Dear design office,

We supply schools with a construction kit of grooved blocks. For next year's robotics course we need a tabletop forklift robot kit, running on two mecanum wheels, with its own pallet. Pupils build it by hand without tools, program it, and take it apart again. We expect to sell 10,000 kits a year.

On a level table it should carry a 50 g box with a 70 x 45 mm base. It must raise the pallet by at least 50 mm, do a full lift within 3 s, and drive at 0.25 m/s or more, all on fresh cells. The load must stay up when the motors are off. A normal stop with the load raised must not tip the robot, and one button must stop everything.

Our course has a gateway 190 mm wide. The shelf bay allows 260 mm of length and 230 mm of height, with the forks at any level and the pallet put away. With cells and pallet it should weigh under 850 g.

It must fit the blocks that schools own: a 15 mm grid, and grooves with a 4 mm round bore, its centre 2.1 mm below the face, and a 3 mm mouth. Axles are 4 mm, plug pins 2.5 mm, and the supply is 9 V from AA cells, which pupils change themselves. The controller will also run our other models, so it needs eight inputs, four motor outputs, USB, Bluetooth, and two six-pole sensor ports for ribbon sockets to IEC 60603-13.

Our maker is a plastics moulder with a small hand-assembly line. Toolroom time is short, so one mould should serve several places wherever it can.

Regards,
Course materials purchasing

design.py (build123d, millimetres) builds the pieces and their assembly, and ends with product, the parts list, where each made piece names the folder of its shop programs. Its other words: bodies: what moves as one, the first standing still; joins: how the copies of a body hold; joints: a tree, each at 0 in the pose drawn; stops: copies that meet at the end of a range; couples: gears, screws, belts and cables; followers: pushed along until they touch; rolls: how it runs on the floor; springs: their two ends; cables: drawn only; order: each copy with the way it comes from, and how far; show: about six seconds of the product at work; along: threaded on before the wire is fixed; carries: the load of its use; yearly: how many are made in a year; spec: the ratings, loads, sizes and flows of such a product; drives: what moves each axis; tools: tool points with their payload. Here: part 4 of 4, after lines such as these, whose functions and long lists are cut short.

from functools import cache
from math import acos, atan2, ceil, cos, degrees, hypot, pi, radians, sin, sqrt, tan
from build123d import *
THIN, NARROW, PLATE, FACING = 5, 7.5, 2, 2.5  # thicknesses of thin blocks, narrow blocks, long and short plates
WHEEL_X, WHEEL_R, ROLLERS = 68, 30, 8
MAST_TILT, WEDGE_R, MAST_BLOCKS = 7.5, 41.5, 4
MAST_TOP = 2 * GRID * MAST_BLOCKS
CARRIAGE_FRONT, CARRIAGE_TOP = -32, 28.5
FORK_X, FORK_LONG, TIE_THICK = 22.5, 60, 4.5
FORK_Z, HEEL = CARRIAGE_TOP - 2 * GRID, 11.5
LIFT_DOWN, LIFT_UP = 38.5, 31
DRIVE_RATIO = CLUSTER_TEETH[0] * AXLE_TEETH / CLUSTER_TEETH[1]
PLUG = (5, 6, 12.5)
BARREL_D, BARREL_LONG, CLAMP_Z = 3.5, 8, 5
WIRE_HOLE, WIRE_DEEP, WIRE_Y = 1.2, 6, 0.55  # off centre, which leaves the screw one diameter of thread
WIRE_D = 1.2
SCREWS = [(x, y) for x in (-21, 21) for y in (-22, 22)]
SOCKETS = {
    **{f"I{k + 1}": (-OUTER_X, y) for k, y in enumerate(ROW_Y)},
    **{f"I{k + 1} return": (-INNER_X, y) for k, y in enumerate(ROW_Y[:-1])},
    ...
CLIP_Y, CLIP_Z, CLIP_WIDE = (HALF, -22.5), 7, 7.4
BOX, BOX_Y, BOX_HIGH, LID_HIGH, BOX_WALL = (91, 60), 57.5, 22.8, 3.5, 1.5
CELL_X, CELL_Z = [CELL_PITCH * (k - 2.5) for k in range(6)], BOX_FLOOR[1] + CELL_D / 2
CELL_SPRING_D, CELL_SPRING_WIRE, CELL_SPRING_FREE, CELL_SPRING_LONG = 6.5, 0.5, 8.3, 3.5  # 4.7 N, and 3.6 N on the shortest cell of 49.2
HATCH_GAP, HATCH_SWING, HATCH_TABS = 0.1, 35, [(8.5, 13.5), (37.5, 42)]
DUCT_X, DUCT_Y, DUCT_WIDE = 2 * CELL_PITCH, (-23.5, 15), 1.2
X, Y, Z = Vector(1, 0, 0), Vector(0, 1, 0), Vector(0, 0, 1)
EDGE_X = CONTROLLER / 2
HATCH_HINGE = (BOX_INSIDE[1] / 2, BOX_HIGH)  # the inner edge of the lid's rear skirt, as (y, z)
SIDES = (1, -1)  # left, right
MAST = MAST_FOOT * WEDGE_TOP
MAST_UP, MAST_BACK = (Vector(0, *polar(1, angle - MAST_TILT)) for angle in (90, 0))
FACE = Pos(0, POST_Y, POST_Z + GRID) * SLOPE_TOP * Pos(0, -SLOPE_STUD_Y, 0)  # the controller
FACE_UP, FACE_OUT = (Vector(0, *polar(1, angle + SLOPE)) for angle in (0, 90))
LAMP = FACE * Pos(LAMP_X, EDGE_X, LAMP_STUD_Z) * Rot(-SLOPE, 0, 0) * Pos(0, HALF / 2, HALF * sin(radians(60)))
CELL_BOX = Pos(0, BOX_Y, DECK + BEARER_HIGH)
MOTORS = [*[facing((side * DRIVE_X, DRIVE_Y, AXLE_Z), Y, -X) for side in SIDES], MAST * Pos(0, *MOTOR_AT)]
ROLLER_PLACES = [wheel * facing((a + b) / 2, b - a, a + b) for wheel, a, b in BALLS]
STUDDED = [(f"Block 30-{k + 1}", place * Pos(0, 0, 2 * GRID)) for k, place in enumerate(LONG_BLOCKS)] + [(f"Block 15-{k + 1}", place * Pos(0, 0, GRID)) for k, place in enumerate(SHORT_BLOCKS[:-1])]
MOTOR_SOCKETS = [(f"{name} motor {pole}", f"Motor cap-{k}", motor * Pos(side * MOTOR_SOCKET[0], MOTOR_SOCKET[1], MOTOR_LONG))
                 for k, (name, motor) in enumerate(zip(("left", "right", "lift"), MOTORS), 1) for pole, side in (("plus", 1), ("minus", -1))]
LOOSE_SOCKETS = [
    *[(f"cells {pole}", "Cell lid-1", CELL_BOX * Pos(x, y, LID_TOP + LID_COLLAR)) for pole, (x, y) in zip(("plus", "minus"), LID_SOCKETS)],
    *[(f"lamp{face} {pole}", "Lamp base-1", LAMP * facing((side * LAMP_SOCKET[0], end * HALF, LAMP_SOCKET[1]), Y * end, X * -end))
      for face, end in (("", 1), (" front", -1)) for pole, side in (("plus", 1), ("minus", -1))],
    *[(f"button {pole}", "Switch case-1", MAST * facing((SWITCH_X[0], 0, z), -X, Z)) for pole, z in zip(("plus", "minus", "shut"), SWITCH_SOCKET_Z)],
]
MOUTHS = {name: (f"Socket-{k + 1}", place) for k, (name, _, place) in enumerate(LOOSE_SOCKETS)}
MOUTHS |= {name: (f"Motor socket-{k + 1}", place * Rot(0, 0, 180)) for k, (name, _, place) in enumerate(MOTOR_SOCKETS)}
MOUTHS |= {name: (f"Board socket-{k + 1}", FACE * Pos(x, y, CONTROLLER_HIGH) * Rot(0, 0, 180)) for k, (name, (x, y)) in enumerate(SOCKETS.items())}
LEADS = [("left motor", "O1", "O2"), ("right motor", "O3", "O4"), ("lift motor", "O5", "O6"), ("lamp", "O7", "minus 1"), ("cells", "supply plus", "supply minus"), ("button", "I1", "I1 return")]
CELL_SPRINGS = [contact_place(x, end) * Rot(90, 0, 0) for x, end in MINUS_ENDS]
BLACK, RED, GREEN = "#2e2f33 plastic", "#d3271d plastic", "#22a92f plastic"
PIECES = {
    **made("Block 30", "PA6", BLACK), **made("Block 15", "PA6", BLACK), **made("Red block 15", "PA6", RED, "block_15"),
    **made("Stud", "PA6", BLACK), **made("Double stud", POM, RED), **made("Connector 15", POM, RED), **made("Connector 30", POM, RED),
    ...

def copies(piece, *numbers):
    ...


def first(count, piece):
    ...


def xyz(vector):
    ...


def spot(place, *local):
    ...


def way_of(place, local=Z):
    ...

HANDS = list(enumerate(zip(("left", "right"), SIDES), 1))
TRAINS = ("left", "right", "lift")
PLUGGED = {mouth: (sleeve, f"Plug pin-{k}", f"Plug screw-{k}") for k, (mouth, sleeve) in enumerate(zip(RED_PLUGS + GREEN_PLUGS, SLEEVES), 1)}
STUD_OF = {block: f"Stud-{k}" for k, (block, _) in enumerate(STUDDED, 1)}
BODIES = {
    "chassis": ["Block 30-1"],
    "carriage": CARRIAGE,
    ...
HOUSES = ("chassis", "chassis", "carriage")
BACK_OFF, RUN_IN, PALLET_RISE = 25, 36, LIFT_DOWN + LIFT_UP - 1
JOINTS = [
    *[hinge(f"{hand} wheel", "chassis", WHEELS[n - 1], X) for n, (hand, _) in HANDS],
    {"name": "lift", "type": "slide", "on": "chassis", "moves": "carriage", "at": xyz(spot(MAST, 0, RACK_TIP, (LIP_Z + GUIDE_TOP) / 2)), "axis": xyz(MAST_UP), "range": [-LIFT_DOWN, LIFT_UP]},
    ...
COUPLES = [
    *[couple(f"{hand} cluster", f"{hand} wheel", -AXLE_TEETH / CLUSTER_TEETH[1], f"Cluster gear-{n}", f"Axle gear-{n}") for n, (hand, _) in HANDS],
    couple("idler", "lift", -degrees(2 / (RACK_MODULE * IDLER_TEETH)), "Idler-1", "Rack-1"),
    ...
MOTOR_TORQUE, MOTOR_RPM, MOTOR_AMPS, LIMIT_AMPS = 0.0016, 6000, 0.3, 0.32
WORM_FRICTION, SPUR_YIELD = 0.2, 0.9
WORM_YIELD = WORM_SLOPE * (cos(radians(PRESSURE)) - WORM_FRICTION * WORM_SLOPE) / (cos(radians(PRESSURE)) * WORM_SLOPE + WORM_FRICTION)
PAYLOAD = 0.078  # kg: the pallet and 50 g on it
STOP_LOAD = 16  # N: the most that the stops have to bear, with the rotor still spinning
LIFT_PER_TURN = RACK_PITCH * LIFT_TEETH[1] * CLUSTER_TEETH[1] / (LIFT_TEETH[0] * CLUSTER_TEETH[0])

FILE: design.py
WHEEL_TORQUE = MOTOR_TORQUE * DRIVE_RATIO * WORM_YIELD * SPUR_YIELD**2
LIFT_FORCE = MOTOR_TORQUE * 2000 * pi / LIFT_PER_TURN * WORM_YIELD * SPUR_YIELD**4


def drive(joint, n, rated, digits, speed):
    return {"joint": joint, "by": [f"Can motor-{n}", f"Motor shaft-{n}"], "rated": round(rated, digits), "peak": round(rated * LIMIT_AMPS / MOTOR_AMPS, digits), "speed": round(speed)}


DRIVES = [*[drive(f"{hand} wheel", n, WHEEL_TORQUE, 3, 6 * MOTOR_RPM / DRIVE_RATIO) for n, (hand, _) in HANDS], drive("lift", 3, LIFT_FORCE, 1, MOTOR_RPM / 60 * LIFT_PER_TURN)]


def joined(how, *chain):
    """Each copy of the chain to the next."""
    return [[a, b, how] for a, b in zip(chain, chain[1:])]


def studded(*blocks):
    """Blocks end to end, each one's stud in the next one's cross groove."""
    return [[STUD_OF[a], b, "press"] for a, b in zip(blocks, blocks[1:])]


SPINE, MAST_COLUMN = first(4, "Block 30"), copies("Block 30", 7, 8, 9, 10)
FRONT_CONTACTS, REAR_CONTACTS = ["End contact-1", *copies("Bridge contact", 1, 2), "End contact-2"], copies("Bridge contact", 3, 4, 5)
SPRING_OF = {contact: f"Cell spring-{k}" for k, contact in enumerate([contact for pair in zip(FRONT_CONTACTS, REAR_CONTACTS) for contact in pair], 1)}

JOINS = [
    *[[stud, block, "press"] for block, stud in STUD_OF.items()],
    *studded(*SPINE), *studded(*MAST_COLUMN, "Mast cap-1"),
    *joined("press", SPINE[0], "Mast wedge-1", MAST_COLUMN[0], "Switch case-1"), *joined("weld", "Switch case-1", "Switch lid-1"),  # ultrasonically, at the pegs
    *[["Rack-1", other, "press"] for other in (*MAST_COLUMN, "Rack pin-1", "Rack pin-2")],
    *joined("press", SPINE[0], "Nose foot-1"), *joined("press", SPINE[3], "Castor fork-1", "Castor pin-1"), *joined("overmould", "Castor tyre-1", "Castor wheel-1"),
    *joined("press", SPINE[2], "Bearer-1"), *joined("press", SPINE[3], "Bearer-2"), *joined("snap", "Bearer-1", "Cell box-1", "Bearer-2"),
    *joined("press", "Lift gearbox-1", "Block 15-9", "Plate 30-3", "Lift gearbox-1", "Motor case-3", "Striker-1"),
    *[["Lift gearbox-1", pin, "press"] for pin in (*copies("Gear pin", 3, 6, 7), "Idler pin-1")],
    *[link for n in (1, 2, 3) for link in joined("weld", f"Motor case-{n}", f"Motor cap-{n}") + joined("press", f"Motor shaft-{n}", f"Worm-{n}")],  # the cap ultrasonically, at its pegs
    *[[f"Roller tread-{n}", f"Roller core-{n}", "overmould"] for n in range(1, 2 * ROLLERS + 1)],
    *[[MOUTHS[mouth][0], holder, "press"] for mouth, holder, _ in LOOSE_SOCKETS + MOTOR_SOCKETS],
    *[[MOUTHS[mouth][0], "Controller board-1", "solder"] for mouth in SOCKETS],
    *[link for mouth, (sleeve, pin, _) in PLUGGED.items() for link in joined("press", sleeve, pin, MOUTHS[mouth][0])],
    *[[part, "Controller board-1", "solder"] for part in first(2, "Port header") + first(2, "Key switch") + ["USB socket-1", "Radio module-1"]],
    *joined("press", "Power button-1", "Key stem-1"), *joined("press", "Radio button-1", "Key stem-2"),
    *joined("press", "Cable clip-1", "Controller base-1", "Cable clip-2"),
    *joined("press", "Controller base-1", "Lamp wedge-1", "Lamp base-1", "Lamp cap-1"), *joined("press", "Lamp board-1", "Lamp base-1"), *joined("solder", "LED-1", "Lamp board-1"),
    *[[contact, "Cell box-1", "press"] for contact in FRONT_CONTACTS], *[["Cell hatch-1", contact, "stake"] for contact in REAR_CONTACTS],
    *[[spring, contact, "solder"] for contact, spring in SPRING_OF.items()],
    *joined("weld", "Cell lid-1", "Cell box-1"),
    *joined("snap", "Cell hatch-1", "Cell box-1"), *joined("glue", "Fuse-1", "Cell lid-1"),
]
for n, (hand, side) in HANDS:
    gearbox, beam, post, upper, lower = f"{hand.title()} gearbox-1", f"Block 30-{n + 4}", f"Block 15-{n + 2}", f"Block 15-{n + 4}", f"Block 15-{n + 6}"
    JOINS += [
        *joined("press", SPINE[0], f"Connector 15-{n}", f"Block 15-{n}", f"Connector 15-{n + 2}", beam, f"Plate 30-{n}", f"Block 15-{n}"),
        *joined("press", f"Tongue rail-{n}", beam, f"Double stud-{n}", f"Thin block-{n}", f"Corner bracket-{n}"),
        *joined("press", SPINE[2], f"Connector 30-{n}", f"Motor case-{n}", gearbox),
        *joined("press", "Bearer-1", f"Motor case-{n}", f"Tongue rail-{n + 2}"),
        *joined("press", f"Gear pin-{n}", gearbox, f"Gear pin-{n + 3}"), *studded(beam, gearbox),
        *joined("press", gearbox, post, f"Connector 15-{n + 4}", f"Red block 15-{n}", f"Double stud-{n + 2}", "Cell box-1"),
        *studded(post, f"Slope wedge-{n}"), *joined("press", f"Slope wedge-{n}", "Controller base-1"),
        *joined("press", f"Axle gear-{n}", f"Axle-{n}"), *joined("press", f"Hub half-{2 * n - 1}", f"Collet-{n}", f"Hub half-{2 * n}"),
        *joined("weld", *copies("Hub half", 2 * n - 1, 2 * n)),  # ultrasonically, at the pegs
        *joined("press", f"Collet-{n}", f"Axle-{n}"),  # a clamp, which the wing nut shuts and opens
        *joined("press", "Block 15-9", f"Double stud-{n + 4}", f"Narrow block-{n}", "Tie plate-1"), *studded(upper, f"Narrow block-{n}"),
        *joined("press", upper, f"Connector 30-{n + 2}", lower), *studded(lower, f"Fork base-{n}"),
        *joined("press", f"Fork base-{n}", f"Fork-{n}"), *joined("glue", f"Fork pad-{n}", f"Fork-{n}"),
    ]
    for k, outer, inner in ((2 * n - 1, 1, 2), (2 * n, 4, 3)):
        JOINS += [*joined("press", f"Pallet side-{n}", f"Pallet foot-{k}", f"Pallet lug-{k}"), *joined("press", f"Connector 15-{k + 6}", f"Pallet foot-{k}"),
                  # a rivet's barbs spring through every piece, but catch only under the last; the others lie between
                  *[[f"Long rivet-{k}", other, "snap"] for other in (f"Cross strut-{n}", f"Long strut-{outer}", f"Pallet lug-{k}")],
                  *[[f"Short rivet-{k}", other, "snap"] for other in (f"Cross strut-{n}", f"Long strut-{inner}")]]


# ---------------------------------------------------------------- order of assembly
def put(what, way=None, travel=0):
    step = {"put": [what] if isinstance(what, str) else list(what)}
    return {**step, "from": xyz(way), "travel": travel} if way else step


def steer(what, *moves):
    return {"put": [what], "path": [xyz(move) for move in moves]}


def group(name, *steps):
    return {"group": name, "steps": list(steps)}


def sockets_into(holder):
    """Each with its wire already soldered on, which is threaded through the hole first."""
    return [put(MOUTHS[mouth][0], way_of(place), 8) for mouth, owner, place in LOOSE_SOCKETS if owner == holder]


def motor_steps(n):
    back = way_of(MOTORS[n - 1])
    return [
        group(f"cap {n}", put(f"Motor cap-{n}"), put(copies("Motor socket", 2 * n - 1, 2 * n), -back, 11)),  # their wires, 25 long, are then soldered to the can
        group(f"motor {n}", put(f"Motor case-{n}"), put([f"Can motor-{n}", f"Motor shaft-{n}"], back, 45), put(f"Worm-{n}", -back, 10), put(f"@cap {n}", back, 8)),
    ]


def drive_steps(n, hand, side):
    inboard = -X * side
    return group(f"{hand} drive", put(f"{hand.title()} gearbox-1"), put(f"@motor {n}", Y, 30),
                 put(f"Worm pinion-{n}", inboard, 16), put(f"Gear pin-{n}", inboard, 22), put(f"Cluster gear-{n}", inboard, 10), put(f"Gear pin-{n + 3}", inboard, 22),
                 put(f"@{hand} axle", inboard, 80), put(f"Gearbox cover-{n}", inboard, 7), put(copies("Cover screw", 2 * n - 1, 2 * n), inboard, 11))


def wheel_steps(n, hand, side):
    """A split nest, one for each hand, holds the rollers at their slant until the second half is on and welded."""
    out, numbers = X * side, range(ROLLERS * (n - 1) + 1, ROLLERS * n + 1)
    return group(f"{hand} wheel", put(f"Hub half-{2 * n - 1}"), put([f"@roller {k}" for k in numbers], out, 25), put(f"Hub half-{2 * n}", out, 25),
                 put(f"Collet-{n}", -out, 35), put(f"Wing nut-{n}", out, 20))  # the nut is screwed on loosely, and tightened on the axle


def each_hand(steps):
    return [step for n, (hand, side) in HANDS for step in steps(n, hand, side)]


KIT_PARTS = [
    *[group(block, put(block), put(STUD_OF[block], way_of(place), 9)) for block, place in STUDDED],
    *[group(f"{mouth} plug", put(sleeve), put(pin, -way_of(MOUTHS[mouth][1]), 10), put(screw, way_of(MOUTHS[mouth][1], -Y), 5)) for mouth, (sleeve, pin, screw) in PLUGGED.items()],
    *[group(f"roller {n}", put(f"Roller core-{n}"), put(f"Roller tread-{n}", way_of(place), 30)) for n, place in enumerate(ROLLER_PLACES, 1)],  # the tread is moulded on
    *[step for n in (1, 2, 3) for step in motor_steps(n)],
    *each_hand(lambda n, hand, side: [group(f"{hand} axle", put(f"Axle-{n}"), put(f"Axle gear-{n}", -X * side, 12)), drive_steps(n, hand, side), wheel_steps(n, hand, side)]),
    group("castor wheel", put("Castor wheel-1"), put("Castor tyre-1", X, 6)),  # moulded on likewise
    group("castor", put("Castor fork-1"), put("@castor wheel", -Z, 15), put("Castor pin-1", X, 12)),
    group("push button", put("Switch case-1"), *sockets_into("Switch case-1"), put(["Microswitch-1", "Microswitch plunger-1", "Microswitch terminals-1"], MAST_BACK, 10), put("Switch lid-1", MAST_BACK, 4)),
    group("lamp board", put("Lamp board-1"), put("LED-1", Z, 6)),
    group("lamp", put("Lamp base-1"), *sockets_into("Lamp base-1"), put("@lamp board", Z, 8), put("Lamp cap-1", Z, 12)),
    group("cell lid", put("Cell lid-1"), *sockets_into("Cell lid-1"), put("Fuse-1", -Z, 14)),
    *[group(contact, put(contact), put(spring, way_of(place), 5)) for (contact, spring), place in zip(SPRING_OF.items(), CELL_SPRINGS)],
    group("cell hatch", put("Cell hatch-1"), put([f"@{contact}" for contact in REAR_CONTACTS], -Y, 5)),
    group("cell box", put("Cell box-1"), put([f"@{contact}" if contact in SPRING_OF else contact for contact in FRONT_CONTACTS], Z, 15), put("@cell lid", Z, 14)),
    group("board", put("Controller board-1"), put(first(len(SOCKETS), "Board socket"), FACE_OUT, 5), put(first(2, "Port header") + ["USB socket-1", "Radio module-1"], FACE_OUT, 5),
          *[put([f"Key switch-{n}", f"Key stem-{n}"], FACE_OUT, 12) for n in (1, 2)], put(["Power button-1", "Radio button-1"], FACE_OUT, 5)),
    group("controller", put("Controller base-1"), put("@board", FACE_OUT, 10), put("Controller lid-1", FACE_OUT, 12), put(first(len(SCREWS), "Case screw"), -FACE_OUT, 18),
          put(first(2, "Cable clip"), -FACE_OUT, 12), put("Lamp wedge-1", -FACE_OUT, 12), put("@lamp", X, 15)),
]
CARRIAGE_STEPS = group(  # the rack is fed in and the gears are pinned at the factory, with the gearbox lying on its closed side
    "carriage", put("Lift gearbox-1"), put("Rack-1", -MAST_UP, MAST_TOP - CARRIAGE_TOP + 5), put(first(2, "Rack pin"), MAST_UP, 14), put("@motor 3", MAST_UP, 35),
    steer("Idler-1", -MAST_BACK * 3, X * 14), put("Idler pin-1", X, 22), put("Worm pinion-3", X, 16), put("Gear pin-3", X, 22),
    put("Cluster gear-3", X, 10), put("Gear pin-6", X, 22), put("Lift gear-1", X, 16), put("Gear pin-7", X, 22),
    put("Striker-1", -MAST_UP, 45), put("Block 15-9", X, 20), put("Plate 30-3", -MAST_UP, 30),
    *each_hand(lambda n, hand, side: [
        put(f"Double stud-{n + 4}", -MAST_UP, 12), put(f"Narrow block-{n}", MAST_BACK, 25), put(f"@Block 15-{n + 4}", -MAST_BACK, 18),
        put(f"Connector 30-{n + 2}", -MAST_UP, 18), put(f"@Block 15-{n + 6}", -MAST_UP, 18),
        put(f"Fork base-{n}", X * side, 18), put(f"Fork-{n}", X * side, 18), put(f"Fork pad-{n}", MAST_UP, 5)]),
    put("Tie plate-1", -MAST_BACK, 25))
PALLET_STEPS = [
    *each_hand(lambda n, hand, side: [
        *[group(f"foot {k}", put(f"Pallet foot-{k}"), put(f"Connector 15-{k + 6}", Y, 18), put(f"Pallet lug-{k}", Y, 18)) for k in (2 * n - 1, 2 * n)],
        group(f"{hand} runner", put(f"Pallet side-{n}"), put(f"@foot {2 * n - 1}", -Y, 18), put(f"@foot {2 * n}", Y, 18))]),
    group("pallet", put("Long strut-1"), put("@left runner", -Z, 10), put("@right runner", -Z, 10), put("Long strut-4", Z, 10), put(first(2, "Cross strut"), Z, 10),
          put(first(4, "Long rivet"), Z, 12), put("Long strut-2", X, 130), put("Long strut-3", X, 130), put(first(4, "Short rivet"), Z, 12)),
]
ORDER = [
    *KIT_PARTS, CARRIAGE_STEPS, *PALLET_STEPS,
    put("@Block 30-1"), *[put(f"@{block}", Z, 18) for block in SPINE[1:]],
    *each_hand(lambda n, hand, side: [
        put(f"@{hand} drive", X * side, 20), put(f"Connector 30-{n}", Y, 65), put(f"Connector 15-{n}", -Y, 18), put(f"@Block 15-{n}", -Y, 22),
        put(f"@Block 30-{n + 4}", X * side, 18), put(f"Connector 15-{n + 2}", -Y, 18),
        put(f"@Block 15-{n + 2}", X * side, 35), put(f"Connector 15-{n + 4}", Z, 18), put(f"Red block 15-{n}", Z, 18), put(f"Double stud-{n + 2}", Z, 8),
        put(f"Slope wedge-{n}", -Y, 18), put(f"Tongue rail-{n}", -Y, 35), put(f"Double stud-{n}", -Y, 12), put(f"Plate 30-{n}", -Z, 18), put(f"Thin block-{n}", X * side, 18),
        put(f"Corner bracket-{n}", X if side > 0 else -Y, 18), put(f"Tongue rail-{n + 2}", Y, 42)]),
    put("Bearer-1", Y, 50), put("Bearer-2", Y, 25), put("@castor", Y, 25), put("Nose foot-1", -Y, 18),
    *[put(f"@{hand} motor {pole} plug", Y, 8) for hand in TRAINS[:2] for pole in ("plus", "minus")],
    put("@cell box", Z, 20), put(["@cells plus plug", "@cells minus plug"], Z, 7), steer("@controller", FACE_UP * 16, FACE_OUT * 30),
    put("Mast wedge-1", -Y, 18), steer("@Block 30-7", X * 12, Z * 30), put("@push button", MAST_UP, 32), *[put(f"@{block}", X, 18) for block in MAST_COLUMN[1:]],
    put("@carriage", MAST_UP, MAST_TOP + 10), put("Mast cap-1", X, 18),
    *each_hand(lambda n, hand, side: [put(f"@{hand} wheel", X * side, 40)]),
    *[put(f"@{mouth} plug", way_of(MOUTHS[mouth][1]), 7) for mouth in PLUGGED if not mouth.startswith(("left", "right", "cells"))],
    *[put(copy, Y, BOX[1]) for copy in first(len(CELL_X), "Cell")],
    {**steer("@cell hatch", Y * 2 - Z * 1.2, Y * 12), "turn": {"at": xyz(spot(CELL_BOX, 0, *HATCH_HINGE)), "axis": xyz(X), "angle": HATCH_SWING}},
    put("@pallet", -Y, 30),
]

# ---------------------------------------------------------------- wiring
# Rails: 9 V from six AA cells, through the 1.1 A resettable fuse in their minus wire, to the controller's supply sockets; 1 A at most. All of it runs down to 1 V a cell.
#   The power button toggles a latch of its own, which switches a transistor in this rail: a press cuts all drives whatever the program does. There is no other stop.
#   3.3 V, 0.5 A from the board's converter.
# Left wheel motor: bridge O1/O2. Right wheel motor: bridge O3/O4. Lift motor: bridge O5/O6. Each 9 V, 0.3 A; the bridges bear 1 A, and limit each motor to 0.32 A,
#   so that a stalled one takes 1.5 W, no more than it loses at its rated load.
# Lamp: output O7 against minus 1, 15 mA. Push button at the bottom of the lift's stroke: input I1. Each has one twin lead of 0.14 mm2.
def through_clip(clip, out, way):
    return [spot(FACE, EDGE_X + out, CLIP_Y[clip] + way * reach, CLIP_Z) for reach in (-5, 5)]


ROUTES = {  # from the controller to the load
    "left motor": [(41, 35, 126), (48, 42, 121), (53, 47, 110), (53, 46, 102), *through_clip(0, 8.2, -1), (53, 28, 85), (51, 26, 72), (48, 24, 60), (44, 23, 48),
                   (43, 30, 43), (48, 42, 39), (49, 51, 29), (46, 61, 19), (39, 75, 16), (31, 84, 17), (23, 82, 19)],
    "right motor": [(42, 28, 122), (48, 36, 118), (51, 45, 109), (52, 45, 102), *through_clip(0, 6.7, -1), (52, 26, 86), (51, 23, 73), (46, 19, 60), (38, 16, 53), (29, 17, 49.5),
                    (25.5, 22, 45.5), (25, 28, 44.5), (21, 33, 44), (14, 34, 43), (-14, 34, 43), (-21, 33, 44), (-25, 28, 44.5), (-25.5, 22, 45.5),  # under the cell box, beside the rails' tongues
                    (-29, 17, 49.5), (-36, 17, 50), (-42, 22, 47), (-43, 30, 43), (-48, 42, 39), (-49, 51, 29), (-46, 61, 19), (-39, 75, 16), (-31, 84, 17), (-23, 82, 19)],
    "lift motor": [(27, 14, 121), (14, 4, 129), (6, -2, 138), (0, 5, 141), (-8, 15, 144), (-9, 16, 152), (-2, 7, 158),  # a bight behind the mast pays out as the lift goes down
                   (1, 2, 166), (1, 0, 172.5), (1, -10, 175), (0, -22, 173), (0, -35, 168)],
    "lamp": [(38, 0, 106), (41, -6, 102), (47, -5, 93), (50, -2, 82), (50, 1, 76), *through_clip(1, 5.2, 1), *through_clip(0, 5.2, 1), (50, 50, 103), (49, 68, 108), (46, 90, 108), (42, 101, 112), (39, 103, 120)],
    "cells": [(29, 52, 135), (24, 61, 132), (22, 71, 121), (22, 78, 108), (27, 76, 99), (35, 66, 95), (40, 58, 93)],
    "button": [(-30, 24, 124), (-30, 12, 110), (-39, -1, 94), (-49, -14, 79), (-55, -25, 78), (-60, -32, 76)],
}


def cable(diameter, finish, stations):
    """A wire through (body, point) stations; it passes each in the direction from the one before to the one after."""
    points = [Vector(point) for _, point in stations]
    ways = [(points[min(k + 1, len(points) - 1)] - p).normalized() + (p - points[k - 1]).normalized() if 0 < k < len(points) - 1 else (points[1] - p if k == 0 else p - points[-2]) for k, p in enumerate(points)]
    return {"d": diameter, "finish": finish, "through": [[body, xyz(point), xyz(way.normalized())] for (body, _), point, way in zip(stations, points, ways)]}


def core(load, socket, pole, side, finish):
    """One core of a twin lead, from under the screw of one plug to the other's."""
    route = [Vector(point) for point in ROUTES[load]]
    beside = [p + (route[min(k + 1, len(route) - 1)] - route[max(k - 1, 0)]).cross(X).normalized() * side * WIRE_D / 2 for k, p in enumerate(route)]
    start, end = ([spot(MOUTHS[mouth][1], 0, WIRE_Y, z) for z in (CLAMP_Z + 1.2, PLUG[2] - 1, PLUG[2])] for mouth in (socket, f"{load} {pole}"))
    far = "carriage" if load == "lift motor" else "chassis"
    return cable(WIRE_D, finish, [*[("chassis", p) for p in start + beside[:-1]], *[(far, p) for p in beside[-1:] + end[::-1]]])


def hook_up(body, place, *points):
    return cable(0.5, "black plastic", [(body, spot(place, *point)) for point in points])


MOTOR_LOOP = [(4, -5.5, 30.8), (3, -4.5, 34), (2, 0, 35), (4.5, 1.5, 34.5), (8.3, 0.5, 34), (8.5, -4, 33), (6.5, -5.5, 32), (6.5, -7, 32)]
LAMP_LOOP = [(4.5, 0.8, 3.9), (2.5, 0.7, 3), (1.4, 3.2, 3.2), (1.2, 3.4, 5.2), (2, 0.9, 6), (3.6, 0.2, 7), (3.6, 0.2, 8)]
CABLES = [
    *[core(load, red, "plus", 1, RED) for load, red, _ in LEADS], *[core(load, green, "minus", -1, GREEN) for load, _, green in LEADS],
    *[hook_up(house, motor, *[(x * side, y, z) for x, y, z in MOTOR_LOOP]) for house, motor in zip(HOUSES, MOTORS) for side in SIDES],
    *[hook_up("chassis", LAMP, *[(x * side, y * end, z) for x, y, z in LAMP_LOOP]) for side in SIDES for end in SIDES],
    hook_up("chassis", MAST, (-22.3, 0, 21.2), (-25, 0, 19), (-28, 0, 18.1), (-30.4, 0, 18.1)),
    hook_up("chassis", MAST, (-17.2, 0, 21.2), (-20, 1.6, 20), (-24, 1.8, 20), (-28, 1, 22.6), (-30.4, 0, 23.2)),
    hook_up("chassis", MAST, (-12.1, 0, 21.2), (-15, -1.6, 20), (-24, -1.8, 21), (-27, -1.5, 26), (-30.4, 0, 28.3)),
    # in the cell box: plus contact to its socket, minus contact through the duct to the fuse, and fuse to the minus socket
    hook_up("chassis", CELL_BOX, (CELL_X[-1], -26.5, 20.3), (37.5, -25.5, 23), (40.5, -20, 23.5), (41.5, -15, 22), (41.5, -11.2, 21.4)),
    hook_up("chassis", CELL_BOX, (CELL_X[0], -26.5, 20.3), (-35.5, -24.5, 23), *[(x, DUCT_Y[0], 23.8) for x in (-33, -30, 0, 25, 28)],
            *[(DUCT_X, y, 23.8) for y in (-22.5, -19, 0, 12, 15)], (32.5, 17, 23.8), (34.5, 19.4, 24.6)),
    hook_up("chassis", CELL_BOX, (34.5, 24.6, 24.6), (38, 23, 23.6), (40.5, 17, 23.5), (41.5, 11.5, 22), (41.5, 7.7, 21.4)),
]

product = {
    "name": "Mecanum-wheel forklift robot",
    "yearly": 10000,
    "pieces": PIECES,
    "bodies": BODIES,
    "joins": JOINS,
    "joints": JOINTS,
    "couples": COUPLES,
    "drives": DRIVES,
    "followers": [{"joint": "plunger", "between": ["Microswitch plunger-1", "Striker-1"], "toward": 1}],
    "stops": [{"joint": "lift", "at": -LIFT_DOWN, "between": ["Lift gearbox-1", "Rack-1"]}, {"joint": "lift", "at": LIFT_UP, "between": ["Lift gearbox-1", "Mast cap-1"]}],
    "tools": [{"on": "Fork-1", "at": xyz(spot(MAST, 0, CARRIAGE_FRONT - FORK_LONG / 2, FORK_Z + PLATE)), "payload_kg": PAYLOAD}],
    "rolls": {"along": [0, -1, 0], "wheels": [[f"{hand} wheel", *copies("Roller tread", *range(ROLLERS * (n - 1) + 1, ROLLERS * n + 1))] for n, (hand, _) in HANDS] + [["castor wheel", "Castor tyre-1"]]},
    "springs": [{"copy": spring, "from": ["chassis", xyz(place.position)], "to": ["chassis", xyz(spot(place, 0, 0, CELL_SPRING_LONG))]} for spring, place in zip(SPRING_OF.values(), CELL_SPRINGS)],
    "cables": CABLES,
    "carries": [{"on": ["Fork-1", "Fork-2"], "newtons": round(9.81 * PAYLOAD, 2)}],
    "spec": {
        "grams": 680,
        "volts": 9, "watts": 9,
        "loads": [{"joint": "lift", "newtons": STOP_LOAD}],
        "work": [{"drive": "lift rotor", "by": "motor", "out": "lift", "travel": LIFT_DOWN + LIFT_UP, "newtons": 2, "rated": 1000 * MOTOR_TORQUE}],
    },
    "order": ORDER,
    "show": [
        {"move": {"roll": -BACK_OFF, "pallet.slide": BACK_OFF}, "seconds": 0.7},
        {"move": {"lift": -LIFT_DOWN}, "seconds": 1.1},
        {"move": {"roll": RUN_IN, "pallet.slide": -RUN_IN}, "seconds": 1},
        {"move": {"lift": LIFT_UP, "pallet.turn": MAST_TILT}, "seconds": 1.9},
        {"move": {"roll": RUN_IN + 100}, "seconds": 1},
        {"light": True, "seconds": 0.8},
    ],
}
